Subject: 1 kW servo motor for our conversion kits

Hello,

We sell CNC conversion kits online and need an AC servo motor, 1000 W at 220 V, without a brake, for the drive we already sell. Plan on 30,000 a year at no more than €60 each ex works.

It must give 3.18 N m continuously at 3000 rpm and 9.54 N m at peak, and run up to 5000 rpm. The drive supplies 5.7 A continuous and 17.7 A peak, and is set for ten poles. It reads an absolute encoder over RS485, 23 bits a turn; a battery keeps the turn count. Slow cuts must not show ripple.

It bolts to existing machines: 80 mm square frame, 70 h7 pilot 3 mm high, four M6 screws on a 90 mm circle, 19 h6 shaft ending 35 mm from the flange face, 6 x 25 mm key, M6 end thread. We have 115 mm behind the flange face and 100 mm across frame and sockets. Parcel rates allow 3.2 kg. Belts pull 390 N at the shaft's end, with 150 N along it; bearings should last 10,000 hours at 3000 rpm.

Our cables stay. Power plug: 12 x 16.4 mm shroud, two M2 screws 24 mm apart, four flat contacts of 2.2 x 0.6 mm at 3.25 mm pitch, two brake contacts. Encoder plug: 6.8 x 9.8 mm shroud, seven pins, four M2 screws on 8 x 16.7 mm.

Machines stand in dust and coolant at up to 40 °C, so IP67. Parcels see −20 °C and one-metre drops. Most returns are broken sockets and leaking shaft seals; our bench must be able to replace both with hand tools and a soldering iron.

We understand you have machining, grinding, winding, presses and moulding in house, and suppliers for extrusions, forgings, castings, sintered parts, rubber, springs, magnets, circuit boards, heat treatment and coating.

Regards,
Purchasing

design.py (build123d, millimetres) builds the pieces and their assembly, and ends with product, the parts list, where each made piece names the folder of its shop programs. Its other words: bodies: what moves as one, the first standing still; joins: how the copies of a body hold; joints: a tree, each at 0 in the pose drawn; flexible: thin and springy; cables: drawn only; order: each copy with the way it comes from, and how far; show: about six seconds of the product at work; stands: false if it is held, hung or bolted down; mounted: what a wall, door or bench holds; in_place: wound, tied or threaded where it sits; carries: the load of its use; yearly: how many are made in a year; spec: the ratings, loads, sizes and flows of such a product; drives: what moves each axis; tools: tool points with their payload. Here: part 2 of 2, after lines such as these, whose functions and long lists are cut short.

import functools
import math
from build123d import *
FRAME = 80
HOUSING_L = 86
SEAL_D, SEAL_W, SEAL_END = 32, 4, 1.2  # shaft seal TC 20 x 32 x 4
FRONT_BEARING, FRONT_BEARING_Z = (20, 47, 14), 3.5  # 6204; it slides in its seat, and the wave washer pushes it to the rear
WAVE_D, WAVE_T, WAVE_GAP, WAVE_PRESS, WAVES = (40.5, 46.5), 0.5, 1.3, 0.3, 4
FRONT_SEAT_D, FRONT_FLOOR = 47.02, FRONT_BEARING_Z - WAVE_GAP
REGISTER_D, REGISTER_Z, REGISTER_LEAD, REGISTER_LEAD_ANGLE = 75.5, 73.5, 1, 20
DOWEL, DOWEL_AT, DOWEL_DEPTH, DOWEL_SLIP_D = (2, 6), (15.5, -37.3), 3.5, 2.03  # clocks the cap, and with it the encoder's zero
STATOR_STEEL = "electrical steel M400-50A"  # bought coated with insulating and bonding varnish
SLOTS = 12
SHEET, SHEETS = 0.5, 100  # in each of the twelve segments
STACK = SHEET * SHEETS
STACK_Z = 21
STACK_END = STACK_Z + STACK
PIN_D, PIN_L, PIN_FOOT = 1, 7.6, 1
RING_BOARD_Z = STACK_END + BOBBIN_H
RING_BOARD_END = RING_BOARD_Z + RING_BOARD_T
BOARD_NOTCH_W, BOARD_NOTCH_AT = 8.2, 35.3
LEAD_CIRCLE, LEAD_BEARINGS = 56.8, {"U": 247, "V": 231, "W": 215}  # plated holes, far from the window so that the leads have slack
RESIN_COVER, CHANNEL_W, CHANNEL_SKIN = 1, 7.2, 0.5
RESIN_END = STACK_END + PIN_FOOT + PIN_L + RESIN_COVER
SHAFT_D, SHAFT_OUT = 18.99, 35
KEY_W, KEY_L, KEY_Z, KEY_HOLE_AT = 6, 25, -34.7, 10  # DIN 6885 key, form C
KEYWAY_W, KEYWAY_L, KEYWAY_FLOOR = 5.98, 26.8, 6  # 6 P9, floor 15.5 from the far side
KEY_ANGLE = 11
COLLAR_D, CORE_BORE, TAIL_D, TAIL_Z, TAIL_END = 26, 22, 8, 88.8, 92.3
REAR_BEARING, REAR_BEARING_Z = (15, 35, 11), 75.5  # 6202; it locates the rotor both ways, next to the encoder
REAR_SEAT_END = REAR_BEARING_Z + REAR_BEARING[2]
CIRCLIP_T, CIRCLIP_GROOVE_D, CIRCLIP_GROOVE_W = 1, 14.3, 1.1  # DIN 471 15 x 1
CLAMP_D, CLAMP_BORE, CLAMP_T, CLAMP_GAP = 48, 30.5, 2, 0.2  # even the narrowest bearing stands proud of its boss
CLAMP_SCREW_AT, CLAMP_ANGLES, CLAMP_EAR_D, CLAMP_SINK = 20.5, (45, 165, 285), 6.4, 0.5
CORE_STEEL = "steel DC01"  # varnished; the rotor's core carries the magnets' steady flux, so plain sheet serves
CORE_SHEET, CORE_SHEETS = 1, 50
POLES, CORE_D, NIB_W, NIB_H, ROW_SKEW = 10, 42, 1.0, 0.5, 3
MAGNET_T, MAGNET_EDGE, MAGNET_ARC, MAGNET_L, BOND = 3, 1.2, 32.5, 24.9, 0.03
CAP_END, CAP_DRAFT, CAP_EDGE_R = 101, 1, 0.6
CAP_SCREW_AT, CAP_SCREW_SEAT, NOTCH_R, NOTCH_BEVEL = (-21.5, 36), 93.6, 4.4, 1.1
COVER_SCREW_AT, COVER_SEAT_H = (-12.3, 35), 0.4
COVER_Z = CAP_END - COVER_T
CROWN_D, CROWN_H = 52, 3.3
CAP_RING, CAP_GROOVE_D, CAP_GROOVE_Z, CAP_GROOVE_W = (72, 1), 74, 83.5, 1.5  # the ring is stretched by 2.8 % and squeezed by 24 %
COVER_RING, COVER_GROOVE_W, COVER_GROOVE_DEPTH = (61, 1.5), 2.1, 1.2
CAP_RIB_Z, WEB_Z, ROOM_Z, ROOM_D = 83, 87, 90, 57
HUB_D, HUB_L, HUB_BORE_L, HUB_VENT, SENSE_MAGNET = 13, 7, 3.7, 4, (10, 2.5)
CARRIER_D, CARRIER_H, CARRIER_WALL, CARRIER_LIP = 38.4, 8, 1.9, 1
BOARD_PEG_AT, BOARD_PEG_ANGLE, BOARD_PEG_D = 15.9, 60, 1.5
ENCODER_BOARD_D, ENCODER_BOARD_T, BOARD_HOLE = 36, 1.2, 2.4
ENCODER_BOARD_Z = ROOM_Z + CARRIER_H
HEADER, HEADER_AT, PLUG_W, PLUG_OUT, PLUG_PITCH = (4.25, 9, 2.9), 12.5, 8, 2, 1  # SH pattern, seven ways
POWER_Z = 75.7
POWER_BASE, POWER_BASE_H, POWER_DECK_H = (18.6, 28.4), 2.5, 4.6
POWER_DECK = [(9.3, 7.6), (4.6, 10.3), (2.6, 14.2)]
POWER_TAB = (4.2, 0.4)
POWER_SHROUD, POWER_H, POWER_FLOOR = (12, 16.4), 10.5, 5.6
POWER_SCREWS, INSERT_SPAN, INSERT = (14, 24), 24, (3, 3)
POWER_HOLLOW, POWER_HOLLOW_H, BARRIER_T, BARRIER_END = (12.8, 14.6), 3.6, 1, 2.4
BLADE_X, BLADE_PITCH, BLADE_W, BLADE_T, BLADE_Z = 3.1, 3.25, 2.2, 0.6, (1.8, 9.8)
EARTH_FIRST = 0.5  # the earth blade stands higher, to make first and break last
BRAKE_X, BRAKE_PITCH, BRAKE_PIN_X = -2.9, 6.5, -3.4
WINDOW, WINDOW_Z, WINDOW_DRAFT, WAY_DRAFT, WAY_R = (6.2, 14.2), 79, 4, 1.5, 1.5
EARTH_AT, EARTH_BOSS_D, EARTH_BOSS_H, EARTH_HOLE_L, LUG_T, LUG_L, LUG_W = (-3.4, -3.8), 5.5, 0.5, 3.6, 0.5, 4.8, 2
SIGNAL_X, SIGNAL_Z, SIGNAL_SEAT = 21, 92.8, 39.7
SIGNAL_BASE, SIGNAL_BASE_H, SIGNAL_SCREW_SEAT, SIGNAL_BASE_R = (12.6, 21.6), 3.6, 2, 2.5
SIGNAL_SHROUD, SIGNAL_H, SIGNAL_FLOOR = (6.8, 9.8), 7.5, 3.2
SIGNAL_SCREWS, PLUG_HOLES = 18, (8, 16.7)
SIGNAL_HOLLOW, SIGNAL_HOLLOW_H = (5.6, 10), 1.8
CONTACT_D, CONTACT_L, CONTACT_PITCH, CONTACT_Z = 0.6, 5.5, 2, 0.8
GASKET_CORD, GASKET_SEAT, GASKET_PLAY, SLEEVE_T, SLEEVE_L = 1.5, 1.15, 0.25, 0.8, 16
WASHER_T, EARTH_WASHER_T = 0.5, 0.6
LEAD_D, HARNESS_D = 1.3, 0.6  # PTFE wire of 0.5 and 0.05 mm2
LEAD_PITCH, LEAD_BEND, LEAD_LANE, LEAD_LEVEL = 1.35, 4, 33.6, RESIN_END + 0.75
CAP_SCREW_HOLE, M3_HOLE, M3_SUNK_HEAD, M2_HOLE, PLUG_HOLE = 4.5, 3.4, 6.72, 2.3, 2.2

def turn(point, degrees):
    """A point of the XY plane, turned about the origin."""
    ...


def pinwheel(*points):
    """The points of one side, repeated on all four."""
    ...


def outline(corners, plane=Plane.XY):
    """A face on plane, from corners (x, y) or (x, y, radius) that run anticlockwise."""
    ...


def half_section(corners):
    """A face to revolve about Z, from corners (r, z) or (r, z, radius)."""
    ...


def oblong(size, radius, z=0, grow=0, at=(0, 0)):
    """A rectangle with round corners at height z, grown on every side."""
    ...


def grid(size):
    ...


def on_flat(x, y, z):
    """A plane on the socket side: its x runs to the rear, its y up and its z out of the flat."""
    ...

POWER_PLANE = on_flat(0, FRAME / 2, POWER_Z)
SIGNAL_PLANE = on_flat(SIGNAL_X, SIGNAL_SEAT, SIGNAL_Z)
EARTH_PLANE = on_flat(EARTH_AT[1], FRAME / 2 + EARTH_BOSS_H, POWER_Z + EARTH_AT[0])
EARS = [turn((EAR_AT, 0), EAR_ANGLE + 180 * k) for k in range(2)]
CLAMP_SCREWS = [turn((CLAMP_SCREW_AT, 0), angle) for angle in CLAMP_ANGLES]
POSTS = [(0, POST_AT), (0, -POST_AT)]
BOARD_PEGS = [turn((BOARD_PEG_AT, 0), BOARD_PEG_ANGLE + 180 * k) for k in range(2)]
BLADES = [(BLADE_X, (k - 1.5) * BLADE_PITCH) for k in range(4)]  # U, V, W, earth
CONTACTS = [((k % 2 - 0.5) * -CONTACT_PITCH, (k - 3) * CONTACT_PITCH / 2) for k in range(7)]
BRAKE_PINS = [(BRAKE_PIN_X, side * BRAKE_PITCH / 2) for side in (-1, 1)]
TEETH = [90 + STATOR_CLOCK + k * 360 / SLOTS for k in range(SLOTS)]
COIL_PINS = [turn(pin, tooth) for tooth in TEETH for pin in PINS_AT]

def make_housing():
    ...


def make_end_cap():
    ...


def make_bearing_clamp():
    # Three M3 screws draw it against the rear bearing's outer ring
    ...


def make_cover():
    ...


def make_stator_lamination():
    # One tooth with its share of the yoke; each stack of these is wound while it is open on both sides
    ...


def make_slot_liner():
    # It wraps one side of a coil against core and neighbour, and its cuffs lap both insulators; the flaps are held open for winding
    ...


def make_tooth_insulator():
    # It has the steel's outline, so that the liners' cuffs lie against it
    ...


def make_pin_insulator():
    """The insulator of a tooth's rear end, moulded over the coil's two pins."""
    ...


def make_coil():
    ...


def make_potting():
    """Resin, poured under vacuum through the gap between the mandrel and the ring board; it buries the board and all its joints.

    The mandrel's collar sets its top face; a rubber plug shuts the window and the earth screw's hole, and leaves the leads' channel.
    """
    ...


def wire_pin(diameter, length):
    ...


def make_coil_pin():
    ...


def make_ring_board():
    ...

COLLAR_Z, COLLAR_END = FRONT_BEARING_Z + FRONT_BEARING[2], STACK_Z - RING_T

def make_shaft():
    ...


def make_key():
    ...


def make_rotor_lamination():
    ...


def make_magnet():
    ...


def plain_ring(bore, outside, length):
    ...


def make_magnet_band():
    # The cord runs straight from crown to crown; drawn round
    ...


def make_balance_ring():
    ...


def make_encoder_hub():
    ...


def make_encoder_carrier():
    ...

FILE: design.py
def make_encoder_board():
    with BuildPart() as board:
        with BuildSketch():
            Circle(ENCODER_BOARD_D / 2)
            with Locations(POSTS):
                Circle(BOARD_HOLE / 2, mode=Mode.SUBTRACT)
            with Locations(BOARD_PEGS):
                Circle(BOARD_PEG_D / 2, mode=Mode.SUBTRACT)
        extrude(amount=ENCODER_BOARD_T)
    return board.part


PLUG_SECTION = (HEADER[1] - 1.4, HEADER[2] - 0.9)


def make_harness_header():
    with BuildPart() as header:
        Box(*HEADER, align=(Align.CENTER, Align.CENTER, Align.MIN))
        with Locations((HEADER[0] / 2, 0, HEADER[2] / 2)):
            Box(6, *PLUG_SECTION, mode=Mode.SUBTRACT)
    return header.part


def make_harness_plug():
    with BuildPart() as plug:
        with Locations((HEADER[0] / 2, 0, HEADER[2] / 2)):
            Box(3, *PLUG_SECTION, align=(Align.MAX, Align.CENTER, Align.CENTER))
            Box(PLUG_OUT, PLUG_W, HEADER[2] - 0.2, align=(Align.MIN, Align.CENTER, Align.CENTER))
    return plug.part


# ================================================================ sockets
def gasket_room(hollow):
    return oblong(hollow, 2.2, grow=GASKET_CORD + 2 * GASKET_PLAY)


def gasket(hollow, way, draft, length, at=(0, 0)):
    """A round cord that seals a socket's hollow, and on a web inside it a sleeve that lines the leads' way through the metal."""
    with BuildPart() as frame:
        field, seat = oblong(hollow, 1.4, grow=GASKET_PLAY + GASKET_CORD / 2), -GASKET_SEAT / 2
        middle = field.outer_wire()
        with BuildSketch(Plane(origin=middle @ 0, z_dir=middle % 0)):
            Circle(GASKET_CORD / 2)
        sweep(path=middle)
        extrude(Pos(0, 0, seat) * field, amount=SLEEVE_T)
        extrude(oblong(way, WAY_R, seat, at=at), amount=-length, taper=draft)
        extrude(oblong(way, WAY_R - SLEEVE_T, seat + SLEEVE_T, -SLEEVE_T, at), amount=-SLEEVE_T - length, taper=draft, mode=Mode.SUBTRACT)
    return frame.part


def make_power_gasket():
    frame = gasket(POWER_HOLLOW, WINDOW, WINDOW_DRAFT, (FRAME - REGISTER_D) / 2, (WINDOW_Z - POWER_Z, 0))
    with BuildPart() as part:
        add(frame)
        # The web leaves room for the earth screw's boss, the fork and the lug's lead
        with BuildSketch():
            with Locations((EARTH_AT[0], 0)):
                SlotCenterToCenter(2 * abs(EARTH_AT[1]), EARTH_BOSS_D + 0.3, rotation=90)
        extrude(amount=GASKET_CORD, both=True, mode=Mode.SUBTRACT)
    return part.part


def make_encoder_gasket():
    return gasket(SIGNAL_HOLLOW, SIGNAL_HOLLOW, WAY_DRAFT, SLEEVE_L)


def blade_outline():
    """Tail, two notches that the plastic grips, and a pointed tip."""
    half, (foot, tip), grip = BLADE_W / 2, BLADE_Z, (POWER_HOLLOW_H + POWER_FLOOR) / 2
    side = [(half, foot, 0.3), (half, grip - 0.6), (half - 0.35, grip - 0.25), (half - 0.35, grip + 0.25), (half, grip + 0.6), (half, tip - 0.7), (half - 0.4, tip, 0.3)]
    return side + [(-c[0], *c[1:]) for c in reversed(side)]


def make_power_blade():
    with BuildPart() as blade:
        extrude(outline(blade_outline()), amount=BLADE_T)
    return blade.part


def make_contact_pin():
    return wire_pin(CONTACT_D, CONTACT_L)


BLADE_PLACES = [Pos(x, y + BLADE_T / 2, rise) * Rot(90, 0, 0) for (x, y), rise in zip(BLADES, (0, 0, 0, EARTH_FIRST))]
BRAKE_PIN_PLACES = [Pos(x, y, POWER_HOLLOW_H + 0.6) for x, y in BRAKE_PINS]
CONTACT_PLACES = [Pos(x, y, CONTACT_Z) for x, y in CONTACTS]


@functools.cache
def power_socket_body():
    """The power socket without the room of its contacts."""
    with BuildPart() as socket:
        extrude(oblong(POWER_BASE, 2.3), amount=POWER_BASE_H)
        extrude(oblong((POWER_TAB[0], 2), 0.4, at=(0, 1 - POWER_BASE[1] / 2 - POWER_TAB[1])), amount=POWER_BASE_H)
        quarter = [(x, y, 0.5) for x, y in POWER_DECK]
        upper = quarter + [(-x, y, r) for x, y, r in reversed(quarter)]
        extrude(outline(upper + [(-x, -y, r) for x, y, r in upper], Plane.XY.offset(POWER_BASE_H)), amount=POWER_DECK_H - POWER_BASE_H, taper=2)
        extrude(oblong(POWER_SHROUD, 1.6, POWER_DECK_H, 0.1), amount=POWER_H - POWER_DECK_H, taper=1)
        chamfer(socket.edges().group_by(Axis.Z)[-1], 0.25)
        # The well for the blades, and the two that the braked motor uses
        extrude(oblong((4.4, 14), 0.5, POWER_H, at=(BLADE_X - 0.2, 0)), amount=POWER_FLOOR - POWER_H, taper=1, mode=Mode.SUBTRACT)
        for side in (-1, 1):
            extrude(oblong((3.8, 3.9), 0.3, POWER_H, at=(BRAKE_X, side * BRAKE_PITCH / 2)), amount=POWER_FLOOR - POWER_H, taper=1, mode=Mode.SUBTRACT)
        # Slots and windows that core out the walls between the wells
        with BuildSketch(Plane.XY.offset(POWER_H)):
            with Locations((BRAKE_X, 0)), GridLocations(0, BRAKE_PITCH, 1, 3):
                Rectangle(3.8, 1)
        extrude(amount=-2.8, taper=0.6, mode=Mode.SUBTRACT)
        with BuildSketch(Plane.XY.offset(POWER_H)):
            with Locations((-0.15, 0)), GridLocations(0, 2.8, 1, 5):
                Rectangle(0.7, 1.3)
        extrude(amount=-0.8, mode=Mode.SUBTRACT)
        # Room for the leads and the earth screw, with a wall between the lug and the phases, and the gasket's rebate
        extrude(oblong(POWER_HOLLOW, 1), amount=POWER_HOLLOW_H, taper=1.5, mode=Mode.SUBTRACT)
        with BuildSketch(Plane.XY.offset(POWER_HOLLOW_H)):
            with Locations((0, BARRIER_END)):
                Rectangle(BARRIER_T, BARRIER_END + POWER_HOLLOW[1] / 2 + 1, align=(Align.CENTER, Align.MAX))
        extrude(amount=GASKET_SEAT - POWER_HOLLOW_H, taper=1)
        extrude(gasket_room(POWER_HOLLOW), amount=GASKET_SEAT, mode=Mode.SUBTRACT)
        with Locations([(x, y, POWER_BASE_H / 2) for x, y in grid(POWER_SCREWS)]):
            Cylinder(M2_HOLE / 2, POWER_BASE_H, mode=Mode.SUBTRACT)
        with Locations([(0, side * INSERT_SPAN / 2, POWER_DECK_H) for side in (-1, 1)]):
            Cylinder(INSERT[0] / 2, INSERT[1] + 0.6, align=(Align.CENTER, Align.CENTER, Align.MAX), mode=Mode.SUBTRACT)
    return socket.part


def make_power_socket():
    blade, pin = make_power_blade(), make_contact_pin()
    with BuildPart() as socket:
        add(power_socket_body())
        with Locations(BLADE_PLACES):
            add(blade, mode=Mode.SUBTRACT)
        with Locations(BRAKE_PIN_PLACES):
            add(pin, mode=Mode.SUBTRACT)
    return socket.part


@functools.cache
def encoder_socket_body():
    """The encoder socket without the room of its pins."""
    with BuildPart() as socket:
        extrude(oblong(SIGNAL_BASE, SIGNAL_BASE_R), amount=SIGNAL_BASE_H, taper=1)
        fillet(socket.edges().group_by(Axis.Z)[-1], 0.4)
        extrude(oblong(SIGNAL_SHROUD, 1, SIGNAL_BASE_H, 0.05), amount=SIGNAL_H - SIGNAL_BASE_H, taper=1)
        # The well; two cut corners key the plug
        x, y = SIGNAL_SHROUD[0] / 2 - 0.9, SIGNAL_SHROUD[1] / 2 - 0.9
        extrude(outline([(x, -y), (x, y), (0.9 - x, y), (-x, y - 0.9), (-x, 0.9 - y), (0.9 - x, -y)], Plane.XY.offset(SIGNAL_H)), amount=SIGNAL_FLOOR - SIGNAL_H, taper=1, mode=Mode.SUBTRACT)
        with BuildSketch(Plane.XY.offset(SIGNAL_SCREW_SEAT)):
            with GridLocations(0, SIGNAL_SCREWS + 3, 1, 2):
                SlotCenterToCenter(3, 3.8, rotation=90)
        extrude(amount=SIGNAL_BASE_H, mode=Mode.SUBTRACT)
        with BuildSketch():
            with GridLocations(0, SIGNAL_SCREWS, 1, 2):
                Circle(0.9)
            with Locations(grid(PLUG_HOLES)):
                Circle(PLUG_HOLE / 2)
        extrude(amount=SIGNAL_BASE_H, mode=Mode.SUBTRACT)
        # Room for the solder tails, and the gasket's rebate
        extrude(oblong(SIGNAL_HOLLOW, 1), amount=SIGNAL_HOLLOW_H, taper=1.5, mode=Mode.SUBTRACT)
        extrude(gasket_room(SIGNAL_HOLLOW), amount=GASKET_SEAT, mode=Mode.SUBTRACT)
    return socket.part


def make_encoder_socket():
    pin = make_contact_pin()
    with BuildPart() as socket:
        add(encoder_socket_body())
        with Locations(CONTACT_PLACES):
            add(pin, mode=Mode.SUBTRACT)
    return socket.part


# ================================================================ standard parts
def bearing_ring(size, outer):
    bore, outside, width = size
    split_d = bore + 0.32 * (outside - bore)
    with BuildPart() as ring:
        add(plain_ring(split_d + 0.5, outside, width) if outer else plain_ring(bore, split_d, width))
        if outer:
            chamfer(ring.edges().filter_by(GeomType.CIRCLE).group_by(SortBy.RADIUS)[-1], 0.3)
    return ring.part


def make_shaft_seal():
    with BuildPart() as seal:
        outside, shaft = SEAL_D / 2 + 0.1, FRONT_BEARING[0] / 2
        revolve(half_section([
            (shaft + 0.6, 0), (outside - 0.4, 0), (outside, 0.4), (outside, SEAL_W - 0.6), (outside - 0.5, SEAL_W), (outside - 1.5, SEAL_W), (outside - 1.5, 1.4),
            (shaft + 1.8, 1.4), (shaft + 1.8, SEAL_W - 0.6), (shaft + 0.6, SEAL_W - 0.6), (shaft - 0.3, SEAL_W - 1.5), (shaft + 0.6, 1.6)]), Axis.Z)
    return seal.part


def make_wave_washer():
    # It is 2.5 high when free, and presses the front bearing with about 110 N; drawn only 0.3 higher than its gap
    rise = (WAVE_GAP + WAVE_PRESS - WAVE_T) / 2
    edge = lambda d: Edge.make_spline([Vector(*turn((d / 2, 0), a), rise * (1 + math.cos(math.radians(WAVES * a)))) for a in range(0, 360, 10)], periodic=True)
    with BuildPart() as washer:
        add(Solid.extrude(Face.make_surface_from_curves(*map(edge, WAVE_D)), (0, 0, WAVE_T)))
    return washer.part


def make_circlip():
    with BuildPart() as clip:
        with BuildSketch():
            with Locations((-0.45, 0)):
                Circle(CIRCLIP_GROOVE_D / 2 + 1.75)
            with Locations((CIRCLIP_GROOVE_D / 2 + 1.4, 0)):
                RectangleRounded(4, 7.6, 1.4)
                with Locations((0.2, 0)), GridLocations(0, 4.4, 1, 2):
                    Circle(0.85, mode=Mode.SUBTRACT)
                Rectangle(6, 1.4, mode=Mode.SUBTRACT)
            Circle(CIRCLIP_GROOVE_D / 2, mode=Mode.SUBTRACT)
        extrude(amount=CIRCLIP_T)
    return clip.part


def make_clamp_screw():
    with BuildPart() as part:
        head = M3_SUNK_HEAD / 2
        revolve(half_section([(0, -16), (1.2, -16), (1.5, -15.7), (1.5, 1.5 - head), (head, 0), (0, 0)]), Axis.Z)
        with BuildSketch():
            RegularPolygon(1, 6, major_radius=False)
        extrude(amount=-1.3, mode=Mode.SUBTRACT)
    return part.part


def o_ring(bore, cord):
    with BuildPart() as ring:
        Torus((bore + cord) / 2, cord / 2)
    return ring.part


def screw(thread, length, head_d, head_h, kind):
    """A socket cap, button or pan head screw; its origin lies under the head."""
    r, head = thread / 2, head_d / 2
    top = {"cap": [(head, head_h, 0.1 * thread)], "pan": [(head, head_h, 0.55 * head_h)], "button": [(head, 0.15 * head_h), (head * 0.85, 0.55 * head_h), (head * 0.45, head_h)]}[kind]
    with BuildPart() as part:
        revolve(half_section([(0, -length), (0.77 * r, -length), (r, 0.12 * thread - length), (r, 0), (head, 0), *top, (0, head_h)]), Axis.Z)
        with BuildSketch(Plane.XY.offset(head_h)):
            if kind == "pan":
                Rectangle(0.55 * head_d, 0.14 * head_d)
                Rectangle(0.14 * head_d, 0.55 * head_d)
            else:
                RegularPolygon(0.75 * r if kind == "cap" else 0.6 * r, 6, major_radius=False)
        extrude(amount=-0.55 * head_h, mode=Mode.SUBTRACT)
    return part.part


def make_earth_lug():
    with BuildPart() as lug:
        with BuildSketch():
            Circle(2.5)
            Rectangle(LUG_L, LUG_W, align=(Align.MIN, Align.CENTER))
            Circle(1.35, mode=Mode.SUBTRACT)
        extrude(amount=LUG_T)
        with BuildSketch(Plane.YZ.offset(LUG_L)):
            with Locations((0, 0.95)):
                Circle(0.9)
        extrude(amount=-2)
    return lug.part


def make_sense_magnet():
    with BuildPart() as magnet:
        Cylinder(SENSE_MAGNET[0] / 2, SENSE_MAGNET[1], align=(Align.CENTER, Align.CENTER, Align.MIN))
        chamfer(magnet.edges().filter_by(GeomType.CIRCLE), 0.2)
    return magnet.part


# ================================================================ assembly
MOTOR = Plane(origin=(0, 0, FRAME / 2), x_dir=(0, 0, 1), z_dir=(1, 0, 0)).location
ROTOR = MOTOR * Rot(0, 0, KEY_ANGLE)
POWER, SIGNAL, EARTH = (MOTOR * plane.location for plane in (POWER_PLANE, SIGNAL_PLANE, EARTH_PLANE))
ROWS = [ROTOR * Pos(0, 0, STACK_Z + row * STACK / 2) * Rot(0, 0, row * ROW_SKEW) for row in range(2)]
SEGMENTS = [MOTOR * Pos(0, 0, STACK_Z) * Rot(0, 0, tooth) for tooth in TEETH]
LUG_PLACE = EARTH * Rot(0, 0, 90)
HEADER_PLACE = MOTOR * Pos(HEADER_AT, 0, ENCODER_BOARD_Z + ENCODER_BOARD_T)

if __name__ == "__main__":
    stator_sheet, rotor_sheet, liner, insulator, coil = make_stator_lamination(), make_rotor_lamination(), make_slot_liner(), make_tooth_insulator(), make_coil()
    pin_insulator, coil_pin, magnet, balance_ring, blade, contact = make_pin_insulator(), make_coil_pin(), make_magnet(), make_balance_ring(), make_power_blade(), make_contact_pin()
    cap_screw, m2_screw, m16_screw, m3_screw = screw(4, 16, 7, 4, "cap"), screw(2, 6, 4, 1.6, "pan"), screw(1.6, 5, 3, 1.6, "cap"), screw(3, 8, 5.6, 2.4, "pan")
    clamp_screw = make_clamp_screw()
    socket_screw, board_screw, washer, insert = screw(2, 5, 4, 1.6, "pan"), screw(2.2, 6.5, 4.2, 1.83, "pan"), plain_ring(2.1, 4.4, WASHER_T), plain_ring(2, INSERT[0], -INSERT[1])
    assembly = Compound(children=[
        MOTOR * make_housing(),  # Housing-1
        MOTOR * make_end_cap(),  # End cap-1
        MOTOR * Pos(0, 0, COVER_Z) * make_cover(),  # Cover-1
        *[segment * Pos(0, 0, k * SHEET) * stator_sheet for segment in SEGMENTS for k in range(SHEETS)],  # Stator lamination
        *[segment * Pos(0, 0, STACK / 2) * Rot(flip, 0, 0) * liner for segment in SEGMENTS for flip in (0, 180)],  # Slot liner
        *[segment * Rot(180, 0, 0) * insulator for segment in SEGMENTS],  # Tooth insulator
        *[segment * Pos(0, 0, STACK) * pin_insulator for segment in SEGMENTS],  # Pin insulator
        *[segment * coil for segment in SEGMENTS],  # Coil
        *[MOTOR * Pos(x, y, STACK_END + PIN_FOOT) * coil_pin for x, y in COIL_PINS],  # Coil pin
        MOTOR * Pos(0, 0, RING_BOARD_Z) * make_ring_board(),  # Ring board-1
        MOTOR * make_potting(),  # Potting-1
        ROTOR * make_shaft(),  # Shaft-1
        ROTOR * on_flat(0, KEYWAY_FLOOR, KEY_Z).location * make_key(),  # Key-1
        *[row * Pos(0, 0, k * CORE_SHEET) * rotor_sheet for row in ROWS for k in range(CORE_SHEETS // 2)],  # Rotor lamination
        *[row * Pos(0, 0, (STACK / 2 - MAGNET_L) / 2) * Rot(0, 0, k * 360 / POLES) * magnet for row in ROWS for k in range(POLES)],  # Magnet
        ROTOR * Pos(0, 0, STACK_Z + 0.5) * make_magnet_band(),  # Magnet band-1
        *[ROTOR * Pos(0, 0, z) * balance_ring for z in (COLLAR_END, STACK_END)],  # Balance ring
        ROTOR * Pos(0, 0, FRONT_BEARING_Z) * bearing_ring(FRONT_BEARING, False),  # Front bearing inner ring-1
        MOTOR * Pos(0, 0, FRONT_BEARING_Z) * bearing_ring(FRONT_BEARING, True),  # Front bearing outer ring-1
        ROTOR * Pos(0, 0, REAR_BEARING_Z) * bearing_ring(REAR_BEARING, False),  # Rear bearing inner ring-1
        MOTOR * Pos(0, 0, REAR_BEARING_Z) * bearing_ring(REAR_BEARING, True),  # Rear bearing outer ring-1
        ROTOR * Pos(0, 0, REAR_SEAT_END) * make_circlip(),  # Circlip-1
        MOTOR * Pos(0, 0, REAR_BEARING_Z - CLAMP_T) * make_bearing_clamp(),  # Bearing clamp-1
        *[MOTOR * Pos(x, y, ROOM_Z - CLAMP_SINK) * clamp_screw for x, y in CLAMP_SCREWS],  # Clamp screw
        MOTOR * Pos(0, 0, FRONT_FLOOR) * make_wave_washer(),  # Wave washer-1
        MOTOR * Pos(*DOWEL_AT, HOUSING_L - DOWEL_DEPTH) * wire_pin(*DOWEL),  # Dowel-1
        MOTOR * Pos(0, 0, SEAL_END - SEAL_W) * make_shaft_seal(),  # Shaft seal-1
        MOTOR * Pos(0, 0, CAP_GROOVE_Z + CAP_GROOVE_W / 2) * o_ring(CAP_GROOVE_D, CAP_RING[1]),  # Cap O-ring-1
        MOTOR * Pos(0, 0, COVER_Z - COVER_GROOVE_DEPTH / 2) * o_ring(*COVER_RING),  # Cover O-ring-1
        *[MOTOR * Pos(x, y, CAP_SCREW_SEAT) * cap_screw for x, y in pinwheel(CAP_SCREW_AT)],  # Cap screw
        *[MOTOR * Pos(x, y, CAP_END + COVER_SEAT_H) * washer for x, y in pinwheel(COVER_SCREW_AT)],  # Cover washer
        *[MOTOR * Pos(x, y, CAP_END + COVER_SEAT_H + WASHER_T) * m2_screw for x, y in pinwheel(COVER_SCREW_AT)],  # Cover screw
        ROTOR * Pos(0, 0, TAIL_Z) * make_encoder_hub(),  # Encoder hub-1
        ROTOR * Pos(0, 0, TAIL_Z + HUB_L - SENSE_MAGNET[1]) * make_sense_magnet(),  # Encoder magnet-1
        MOTOR * Pos(0, 0, ROOM_Z) * make_encoder_carrier(),  # Encoder carrier-1
        *[MOTOR * Pos(x, y, ROOM_Z + CARRIER_WALL) * m3_screw for x, y in EARS],  # Carrier screw
        MOTOR * Pos(0, 0, ENCODER_BOARD_Z) * make_encoder_board(),  # Encoder board-1
        *[MOTOR * Pos(x, y, ENCODER_BOARD_Z + ENCODER_BOARD_T) * board_screw for x, y in POSTS],  # Board screw
        HEADER_PLACE * make_harness_header(),  # Harness header-1
        HEADER_PLACE * make_harness_plug(),  # Harness plug-1
        POWER * make_power_socket(),  # Power socket-1
        *[POWER * place * blade for place in BLADE_PLACES],  # Power blade
        *[POWER * Pos(0, side * INSERT_SPAN / 2, POWER_DECK_H) * insert for side in (-1, 1)],  # Threaded insert
        POWER * Pos(0, 0, GASKET_SEAT / 2) * make_power_gasket(),  # Power gasket-1
        *[POWER * Pos(x, y, POWER_BASE_H) * washer for x, y in grid(POWER_SCREWS)],  # Socket washer
        *[POWER * Pos(x, y, POWER_BASE_H + WASHER_T) * socket_screw for x, y in grid(POWER_SCREWS)],  # Power socket screw
        LUG_PLACE * make_earth_lug(),  # Earth lug-1
        EARTH * Pos(0, 0, LUG_T) * plain_ring(2.6, 5.1, EARTH_WASHER_T),  # Earth washer-1
        EARTH * Pos(0, 0, LUG_T + EARTH_WASHER_T) * screw(2.5, 4, 4.7, 1.4, "button"),  # Earth screw-1
        SIGNAL * make_encoder_socket(),  # Encoder socket-1
        *[SIGNAL * place * contact for place in CONTACT_PLACES],  # Contact pin
        *[POWER * place * contact for place in BRAKE_PIN_PLACES],  # Contact pin
        SIGNAL * Pos(0, 0, GASKET_SEAT / 2) * make_encoder_gasket(),  # Encoder gasket-1
        *[SIGNAL * Pos(0, side * SIGNAL_SCREWS / 2, SIGNAL_SCREW_SEAT) * m16_screw for side in (-1, 1)],  # Encoder socket screw
    ])


# ================================================================ product
def copies(name, last, first=1):
    return [f"{name}-{k}" for k in range(first, last + 1)]


def spot(place, *point):
    """A point of that frame, in the product's."""
    return [round(v, 3) for v in (place * Pos(*point)).position]


def on_wire(place, point, way):
    """A cable's point and direction, from that frame."""
    return ["frame", spot(place, *point), [round(v, 3) for v in (Vector(*spot(place, *way)) - place.position).normalized()]]


def put(names, way, travel):
    return {"put": [names] if isinstance(names, str) else names, "from": list(way), "travel": travel}


def with_washers(screw_name, washer_name, count, way):
    """Groups of a screw and its captive washer."""
    return [{"group": name, "steps": [{"put": [name]}, put(washer, way, 8)]} for name, washer in zip(copies(screw_name, count), copies(washer_name, count))]


def channel_way(place):
    """The points of one of the five wires that lie side by side in the resin's channel, from the window inward."""
    x, floor = (place - 2) * LEAD_PITCH, RING_BOARD_END + CHANNEL_SKIN + LEAD_D / 2
    return [((x, BOARD_NOTCH_AT, floor + 0.4), (0, -1, 0.25)), ((x, 31.5, LEAD_LEVEL), (0, -1, 0))]


def along_ring(radius, bearing, way=1):
    """A point of a wire that lies round the motor's axis on the resin."""
    return turn((radius, 0, LEAD_LEVEL), bearing), turn((0, way, 0), bearing)


def phase_lead(place, bearing):
    """From a blade's tail through window and channel, in a wide curve over the resin and down into its hole; drawn taut, the curve lets the socket lift off."""
    radius, lane, hole, inward = LEAD_BEND + place * LEAD_PITCH, LEAD_LANE - place * LEAD_PITCH, LEAD_CIRCLE / 2, turn((0, 1, 0), 20)
    way = channel_way(place)
    x, y, _ = way[-1][0]
    way += [((x - radius, y - radius, LEAD_LEVEL), (-1, 0, 0)), *(along_ring(lane, angle) for angle in range(140, bearing - 30, 20)),
            (turn((hole - LEAD_BEND * inward[0], -LEAD_BEND * inward[1], RESIN_END + LEAD_BEND), bearing), turn(inward, bearing)),
            *((turn((hole, 0, z), bearing), (0, 0, -1)) for z in (RESIN_END, RING_BOARD_END))]
    return [on_wire(POWER, (BLADE_X + 0.5, BLADES[place][1], BLADE_Z[0] + 0.4), (0, 0, -1)), *(on_wire(MOTOR, *point) for point in way)]


def earth_lead():
    """From the lug through window and channel, round a loop on the resin and back to its blade; the loop is the slack for screwing the lug down."""
    inward, outward, bearing = channel_way(3), channel_way(4), 35
    x, y, _ = outward[-1][0]
    loop = [((x + LEAD_BEND, y - LEAD_BEND - LEAD_PITCH, LEAD_LEVEL), (1, 0, 0)), along_ring(LEAD_LANE - 2 * LEAD_BEND, bearing, -1),
            (turn((LEAD_LANE - LEAD_BEND, -LEAD_BEND, LEAD_LEVEL), bearing), turn((1, 0, 0), bearing)), along_ring(LEAD_LANE, bearing), ((x + LEAD_BEND, y - LEAD_BEND, LEAD_LEVEL), (-1, 0, 0))]
    back = [(point, tuple(-v for v in way)) for point, way in reversed(outward)]
    return [on_wire(LUG_PLACE, (LUG_L, 0, 0.95), (1, 0, 0)), on_wire(LUG_PLACE, (LUG_L + 3.4, -5, 0.85), (-0.4, -1, -0.4)),
            *(on_wire(MOTOR, *point) for point in (*inward, *loop, *back)), on_wire(POWER, (BLADE_X + 0.9, BLADES[3][1], BLADE_Z[0] + EARTH_FIRST + 0.4), (0, 0, 1))]


def harness_wire(k):
    """From a pin's tail through the passage, up beside the carrier and into the plug."""
    along, up = CONTACTS[k]
    x, y, z, top, r = SIGNAL_X + 1.2 + up * 0.6, (k - 3) * PLUG_PITCH, SIGNAL_Z + along / 2, ENCODER_BOARD_Z + ENCODER_BOARD_T + HEADER[2] / 2, 2.8
    return [on_wire(SIGNAL, (along, up, CONTACT_Z), (0, 0, -1)), on_wire(MOTOR, (SIGNAL_X + up * 0.6, 19, z), (0, -1, 0)), on_wire(MOTOR, (x, y + r, z), (0, -1, 0)),
            on_wire(MOTOR, (x, y, z + r), (0, 0, 1)), on_wire(MOTOR, (x - r, y, top), (-1, 0, 0)), on_wire(MOTOR, (HEADER_AT + HEADER[0] / 2 + PLUG_OUT, y, top), (-1, 0, 0))]


REAR, FRONT, OUT, IN = (1, 0, 0), (-1, 0, 0), (0, -1, 0), (0, 1, 0)
STACKS = [copies("Stator lamination", (k + 1) * SHEETS, k * SHEETS + 1) for k in range(SLOTS)]
ROTOR_SHEETS = copies("Rotor lamination", CORE_SHEETS)
LINERS, COILS, PINS, MAGNETS = copies("Slot liner", 2 * SLOTS), copies("Coil", SLOTS), copies("Coil pin", 2 * SLOTS), copies("Magnet", 2 * POLES)
REAR_INSULATORS, FRONT_INSULATORS = copies("Pin insulator", SLOTS), copies("Tooth insulator", SLOTS)
POWER_CONTACTS, SIGNAL_CONTACTS = copies("Power blade", 4) + copies("Contact pin", 9, 8), copies("Contact pin", 7)


def wound_segment(k):
    """The steps that stack, insulate and wind one tooth."""
    return [{"put": STACKS[k][:1]}, *[put(sheet, REAR, 5) for sheet in STACKS[k][1:]], put(LINERS[2 * k:2 * k + 2], REAR, STACK + 5),
            put(FRONT_INSULATORS[k], FRONT, 10), put(f"@pins {k + 1}", REAR, 10), {"put": [COILS[k]], "in_place": "wound"}]


def across_joint(name, k):
    """The step that sets a segment's groove onto the tongue of the one before."""
    return put(name, on_wire(SEGMENTS[k], (0, 0, 0), turn((0, 1, 0), -180 / SLOTS))[2], 2)


product = {
    "name": "AC servo motor, 1000 W, 80 mm frame",
    "yearly": 30000,
    "pieces": {
        "Housing": {"folder": "housing", "material": "aluminium A380", "finish": "#c3c6cd paint", "inside": "aluminium"},
        "End cap": {"folder": "end_cap", "material": "aluminium A380", "finish": "#15161d paint"},
        "Cover": {"folder": "cover", "material": "aluminium A380", "finish": "#15161d paint"},
        "Stator lamination": {"folder": "stator_lamination", "material": STATOR_STEEL, "finish": "steel"},
        "Slot liner": {"folder": "slot_liner", "material": "PET", "finish": "white plastic"},  # a class F laminate of polyester film and aramid paper
        "Tooth insulator": {"folder": "tooth_insulator", "material": "PPS-GF40", "finish": "#e6dcc0 plastic"},
        "Pin insulator": {"folder": "pin_insulator", "material": "PPS-GF40", "finish": "#e6dcc0 plastic"},
        "Coil": {"folder": "coil", "material": "copper", "finish": "copper", "flexible": True},  # enamelled wire, soft while it is wound and rigid once potted
        "Coil pin": {"folder": "coil_pin", "material": "brass C260", "finish": "tin"},
        "Ring board": {"folder": "ring_board", "material": "FR4", "finish": "green plastic"},
        "Potting": {"bought": "filled epoxy potting resin, class F", "material": "epoxy resin", "finish": "#4b3a28 plastic", "grams": 95},  # 59 cm3, with what soaks into the slots
        "Shaft": {"folder": "shaft", "material": "alloy steel 42CrMo4", "finish": "steel"},
        "Key": {"bought": "parallel key DIN 6885 C 6x6x25 with jacking hole", "material": "steel C45", "finish": "steel", "grams": 6.5},
        "Rotor lamination": {"folder": "rotor_lamination", "material": CORE_STEEL, "finish": "steel"},
        "Magnet": {"bought": "NdFeB arc magnet N48SH 25 x 12.4 x 3, crowned, nickel plated", "material": "NdFeB", "finish": "nickel", "grams": 5.6},  # north and south by turns
        "Magnet band": {"bought": "glass-fibre banding cord with epoxy resin, 0.2 mm", "material": "glass fibre", "finish": "clear", "grams": 2.7},
        "Balance ring": {"folder": "balance_ring", "material": "brass C260", "finish": "brass"},
        "Front bearing inner ring": {"bought": "BEARING 6204"},  # both bearings are sealed and greased for life
        "Front bearing outer ring": {"bought": "BEARING 6204"},
        "Rear bearing inner ring": {"bought": "BEARING 6202"},
        "Rear bearing outer ring": {"bought": "BEARING 6202"},
        "Circlip": {"bought": "circlip DIN 471 15x1", "material": "spring steel", "finish": "blackened steel", "grams": 0.7, "flexible": True},
        "Bearing clamp": {"folder": "bearing_clamp", "material": "steel DC01", "finish": "zinc steel"},
        "Clamp screw": {"bought": "ISO10642 M3x16", "finish": "blackened steel"},
        "Wave washer": {"bought": "wave spring washer 40.5 x 46.5 x 0.5, four waves, 2.5 high, for a 47 mm bearing", "material": "spring steel", "finish": "blackened steel", "grams": 1.6, "flexible": True},
        "Dowel": {"bought": "ISO2338 2x6"},
        "Shaft seal": {"bought": "radial shaft seal TC 20x32x4 FKM", "material": "rubber FKM", "finish": "black rubber", "grams": 5},
        "Cap O-ring": {"bought": "ORING 72x1", "material": "rubber FKM"},
        "Cover O-ring": {"bought": "ORING 61x1.5", "material": "rubber FKM"},
        # Metric screws without a spring washer carry a patch of threadlocker
        "Cap screw": {"bought": "ISO4762 M4x16", "finish": "blackened steel"},
        "Cover washer": {"bought": "captive spring washer DIN 127 M2", "material": "spring steel", "finish": "blackened steel", "grams": 0.04},
        "Cover screw": {"bought": "ISO7045 M2x6", "finish": "blackened steel"},
        "Encoder hub": {"folder": "encoder_hub", "material": "brass C360", "finish": "brass"},
        "Encoder magnet": {"bought": "MAGNET 10x2.5"},  # N35SH, for 150 C, magnetised across its diameter

        "Encoder carrier": {"folder": "encoder_carrier", "material": "PPS-GF40", "finish": "#4a4038 plastic"},
        "Carrier screw": {"bought": "ISO7045 M3x8", "finish": "blackened steel"},
        "Encoder board": {"folder": "encoder_board", "material": "FR4", "finish": "green plastic"},
        "Board screw": {"bought": "TAPPING 2.2x6.5"},
        "Harness header": {"bought": "1 mm wire-to-board connector for 125 C, SH pattern, 7 ways, 1 A, keyed header and plug", "material": "LCP", "finish": "#eadfc4 plastic", "grams": 0.15},
        "Harness plug": {"bought": "1 mm wire-to-board connector for 125 C, SH pattern, 7 ways, 1 A, keyed header and plug", "material": "LCP", "finish": "white plastic", "grams": 0.1},
        "Power socket": {"folder": "power_socket", "material": "PBT-GF30 V0", "finish": "#1b1d26 plastic"},
        "Power blade": {"folder": "power_blade", "material": "brass C260", "finish": "gold"},
        "Threaded insert": {"bought": "INSERT M2x3"},
        "Power gasket": {"folder": "power_gasket", "material": "rubber FKM", "finish": "black rubber"},
        "Socket washer": {"bought": "captive spring washer DIN 127 M2", "material": "stainless spring steel 301", "finish": "stainless steel", "grams": 0.04},
        "Power socket screw": {"bought": "ISO7045 M2x5", "finish": "stainless steel"},
        "Earth lug": {"bought": "crimp ring terminal M2.5 for 0.5 mm2", "material": "copper", "finish": "tin", "grams": 0.12},
        "Earth washer": {"bought": "captive spring washer DIN 127 M2.5", "material": "stainless spring steel 301", "finish": "stainless steel", "grams": 0.07},
        "Earth screw": {"bought": "ISO7380 M2.5x4", "finish": "stainless steel"},
        "Encoder socket": {"folder": "encoder_socket", "material": "PBT-GF30 V0", "finish": "#1b1d26 plastic"},
        "Contact pin": {"folder": "contact_pin", "material": "brass C260", "finish": "gold"},
        "Encoder gasket": {"folder": "encoder_gasket", "material": "rubber FKM", "finish": "black rubber"},
        "Encoder socket screw": {"bought": "ISO4762 M1.6x5", "finish": "stainless steel"},
    },
    "bodies": {
        "frame": ["Housing-1"],
        "rotor": ["Shaft-1", "Key-1", *ROTOR_SHEETS, *MAGNETS, "Magnet band-1", *copies("Balance ring", 2), "Front bearing inner ring-1", "Rear bearing inner ring-1", "Circlip-1", "Encoder hub-1", "Encoder magnet-1"],
    },
    "joins": [
        # Both cores are bonded sheet to sheet
        *[[a, b, "glue"] for stack in (*STACKS, ROTOR_SHEETS) for a, b in zip(stack, stack[1:])],
        *[[stack[0], "Housing-1", "glue"] for stack in STACKS],
        *[[sheet, "Shaft-1", "press"] for sheet in ROTOR_SHEETS[CORE_SHEETS // 8::CORE_SHEETS // 4]],
        # The resin bonds coils, liners and insulators to every sheet and keys the stator to the housing's ribs
        *[[liner, STACKS[k // 2][SHEETS // 2], "glue"] for k, liner in enumerate(LINERS)],
        *[[piece, stack[-1], "glue"] for piece, stack in zip(REAR_INSULATORS, STACKS)],
        *[[piece, stack[0], "glue"] for piece, stack in zip(FRONT_INSULATORS, STACKS)],
        ["Potting-1", "Housing-1", "glue"],
        *[[REAR_INSULATORS[k // 2], pin, "overmould"] for k, pin in enumerate(PINS)],
        *[[pin, COILS[k // 2], "solder"] for k, pin in enumerate(PINS)],
        *[[pin, "Ring board-1", "solder"] for pin in PINS],
        *[[magnet, ROTOR_SHEETS[CORE_SHEETS // 4 + k // POLES * CORE_SHEETS // 2], "glue"] for k, magnet in enumerate(MAGNETS)],
        ["Magnet band-1", "Magnet-1", "tie"],
        # The key is tight in its P9 keyway, and the bearings are warmed to go on
        *[[piece, "Shaft-1", "press"] for piece in (*copies("Balance ring", 2), "Front bearing inner ring-1", "Rear bearing inner ring-1", "Key-1")],
        ["Encoder hub-1", "Shaft-1", "glue"],
        ["Encoder magnet-1", "Encoder hub-1", "glue"],
        ["Circlip-1", "Shaft-1", "snap"],
        ["Dowel-1", "Housing-1", "press"],
        ["Shaft seal-1", "Housing-1", "press"],
        ["Harness header-1", "Encoder board-1", "solder"],
        *[["Power socket-1", contact, "overmould"] for contact in POWER_CONTACTS],
        *[["Encoder socket-1", contact, "overmould"] for contact in SIGNAL_CONTACTS],
        # The inserts are knurled and set hot
        *[[insert, "Power socket-1", "press"] for insert in copies("Threaded insert", 2)],
    ],
    "joints": [{"name": "shaft", "type": "hinge", "on": "frame", "moves": "rotor", "at": spot(MOTOR, 0, 0, FRONT_BEARING_Z + FRONT_BEARING[2] / 2), "axis": list(FRONT)}],
    # The winding gives 37.6 V per 1000 rpm and, hot, 3.4 N m at 5.7 A and 9.6 at 17.7 A. The rated torque holds to 3000 rpm; the top speed is 5000.
    "drives": [{"joint": "shaft", "by": [STACKS[9][SHEETS // 4], "Magnet-1"], "rated": 3.18, "peak": 9.54, "speed": 30000, "brake": False}],
    # It carries no payload of its own; the loads on its shaft stand under carries
    "tools": [{"on": "Shaft-1", "at": spot(MOTOR, 0, 0, -SHAFT_OUT), "payload_kg": 0}],
    # Supply: the drive, in a cabinet of its own, feeds both sockets; its contactor, opened by the stop button, cuts the motor.
    #   Fuse, current limit and overload trip lie in that cabinet too; the motor never hangs on the mains itself.
    #   U, V, W: 220 V, 5.7 A rated, 17.7 A peak, from blades 1 to 3 by three leads to the ring board, which joins the coils in star.
    #   Earth: from blade 4 by its own lead to the lug and screw on the housing; the cap is earthed through its bare joint face.
    #   Encoder: 5 V at 60 mA, ground, RS485 A and B, battery plus and minus (3.6 V) and shield, from the seven pins by the harness to the board.
    #   3.3 V: from two regulators on the encoder board, one for angle sensor and transceiver, one for controller and turn counter, which the battery keeps alive.
    #   There is no brake, so the power socket's two brake pins stay free.
    "cables": [
        *[{"d": LEAD_D, "finish": f"{colour} plastic", "through": phase_lead(place, bearing)} for place, (bearing, colour) in enumerate(zip(LEAD_BEARINGS.values(), ("red", "white", "blue")))],
        {"d": LEAD_D, "finish": "#9acd32 plastic", "through": earth_lead()},
        *[{"d": HARNESS_D, "finish": f"{colour} plastic", "through": harness_wire(k)} for k, colour in enumerate(("red", "black", "blue", "yellow", "brown", "white", "green"))],
    ],
    "order": [
        *[{"group": f"pins {k + 1}", "steps": [{"put": PINS[2 * k:2 * k + 2]}, put(piece, FRONT, 10)]} for k, piece in enumerate(REAR_INSULATORS)],
        # Each tooth is wound on its own, and its liners' flaps are closed
        *[{"group": f"segment {k + 1}", "steps": wound_segment(k)} for k in range(SLOTS)],
        # The segments close to two half rings, and these round a mandrel; the ring board comes with its three leads soldered in
        *[{"group": f"half {half + 1}", "steps": [{"put": [f"@segment {first + 1}"]}, *[across_joint(f"@segment {k + 1}", k) for k in range(first + 1, first + SLOTS // 2)]]}
          for half, first in enumerate((0, SLOTS // 2))],
        {"group": "stator", "steps": [{"put": ["@half 1"]}, across_joint("@half 2", SLOTS // 2), put("Ring board-1", REAR, 10)]},
        {"group": "rotor", "steps": [
            {"put": ["Shaft-1"]},
            put("Balance ring-1", REAR, 75),
            # Each row is pressed on as one bonded stack, clocked by pins through its holes; here sheet by sheet
            *[put(sheet, REAR, 70) for sheet in ROTOR_SHEETS],
            put("Balance ring-2", REAR, 25),
            *[put(magnet, on_wire(ROWS[k // POLES], (0, 0, 0), turn((1, 0, 0), k * 360 / POLES))[2], 10) for k, magnet in enumerate(MAGNETS)],
            {"put": ["Magnet band-1"], "in_place": "wound"},
            put(["Front bearing inner ring-1", "Front bearing outer ring-1"], FRONT, 60),
            put("Bearing clamp-1", REAR, 25),
            put(["Rear bearing inner ring-1", "Rear bearing outer ring-1"], REAR, 25),
            put("Circlip-1", REAR, 10),
            put("Encoder hub-1", REAR, 10),
            put("Encoder magnet-1", REAR, 10)]},
        {"group": "cap", "steps": [{"put": ["End cap-1"]}, put("Cap O-ring-1", FRONT, 15)]},
        {"group": "power socket", "steps": [{"put": POWER_CONTACTS}, put("Power socket-1", OUT, 12), put(copies("Threaded insert", 2), OUT, 12)]},
        {"group": "encoder socket", "steps": [{"put": SIGNAL_CONTACTS}, put("Encoder socket-1", OUT, 8)]},
        *with_washers("Earth screw", "Earth washer", 1, IN),
        *with_washers("Power socket screw", "Socket washer", 4, IN),
        *with_washers("Cover screw", "Cover washer", 4, FRONT),
        {"group": "encoder board", "steps": [{"put": ["Encoder board-1"]}, put("Harness header-1", REAR, 5)]},
        # The warmed housing is lowered over the stator, which stays on its mandrel until the resin has set
        {"put": ["@stator"]},
        put("Housing-1", FRONT, 75),
        {"put": ["Potting-1"], "in_place": "poured"},
        # The lug is screwed down and the leads are soldered to the blades outside; their slack is drawn back from the open rear and fixed with silicone
        put("Power gasket-1", OUT, 10),
        put("Earth lug-1", OUT, 10),
        put("@Earth screw-1", OUT, 10),
        put("@power socket", OUT, 15),
        *[put(f"@{name}", OUT, 15) for name in copies("Power socket screw", 4)],
        put("Dowel-1", REAR, 10),
        put("Wave washer-1", REAR, 90),
        put("@rotor", REAR, 125),
        # A guide stud in one thread of the bearing clamp keeps it in line with the cap's holes
        put("@cap", REAR, 25),
        put(copies("Cap screw", 4), REAR, 30),
        put(copies("Clamp screw", 3), REAR, 30),
        put("Encoder carrier-1", REAR, 20),
        put(copies("Carrier screw", 2), REAR, 20),
        put("@encoder board", REAR, 10),
        put(copies("Board screw", 2), REAR, 15),
        # The harness comes finished and tested, with the gasket on its wires; its plug goes ahead through the cap's passage. The sensor then calibrates itself
        put("Encoder gasket-1", OUT, SLEEVE_L + 5),
        put("@encoder socket", OUT, 10),
        put(copies("Encoder socket screw", 2), OUT, 15),
        {"put": ["Harness plug-1"], "path": [[0, 0, 4], [10, 0, 0]]},
        put("Cover O-ring-1", REAR, 10),
        put("Cover-1", REAR, 10),
        *[put(f"@{name}", REAR, 15) for name in copies("Cover screw", 4)],
        put("Shaft seal-1", FRONT, 45),
        put("Key-1", on_wire(ROTOR, (0, 0, 0), (0, 1, 0))[2], 10),
    ],
    "show": [{"move": {"shaft": 90}, "seconds": 0.7}, {"move": {"shaft": 180}, "seconds": 0.7}, {"move": {"shaft": -90}, "seconds": 1.1},
             {"move": {"shaft": 1080}, "seconds": 2.2, "steady": True}, {"move": {"shaft": 720}, "seconds": 1.3}],
    "carries": [{"on": ["Shaft-1"], "newtons": 390}, {"on": ["Shaft-1"], "newtons": 150, "way": list(REAR)}],
    "stands": False,
    "mounted": ["Housing-1"],
    "spec": {
        "size": [SHAFT_OUT + CAP_END + CROWN_H, FRAME + POWER_H, FRAME], "grams": 2800, "volts": 220, "watts": 1000, "ip": 67,
        "mates": [["Housing-1", "PCD 90"], ["Shaft-1", "M6"]],
        "loads": [{"joint": "shaft", "newton_metres": 9.54}],
    },
}
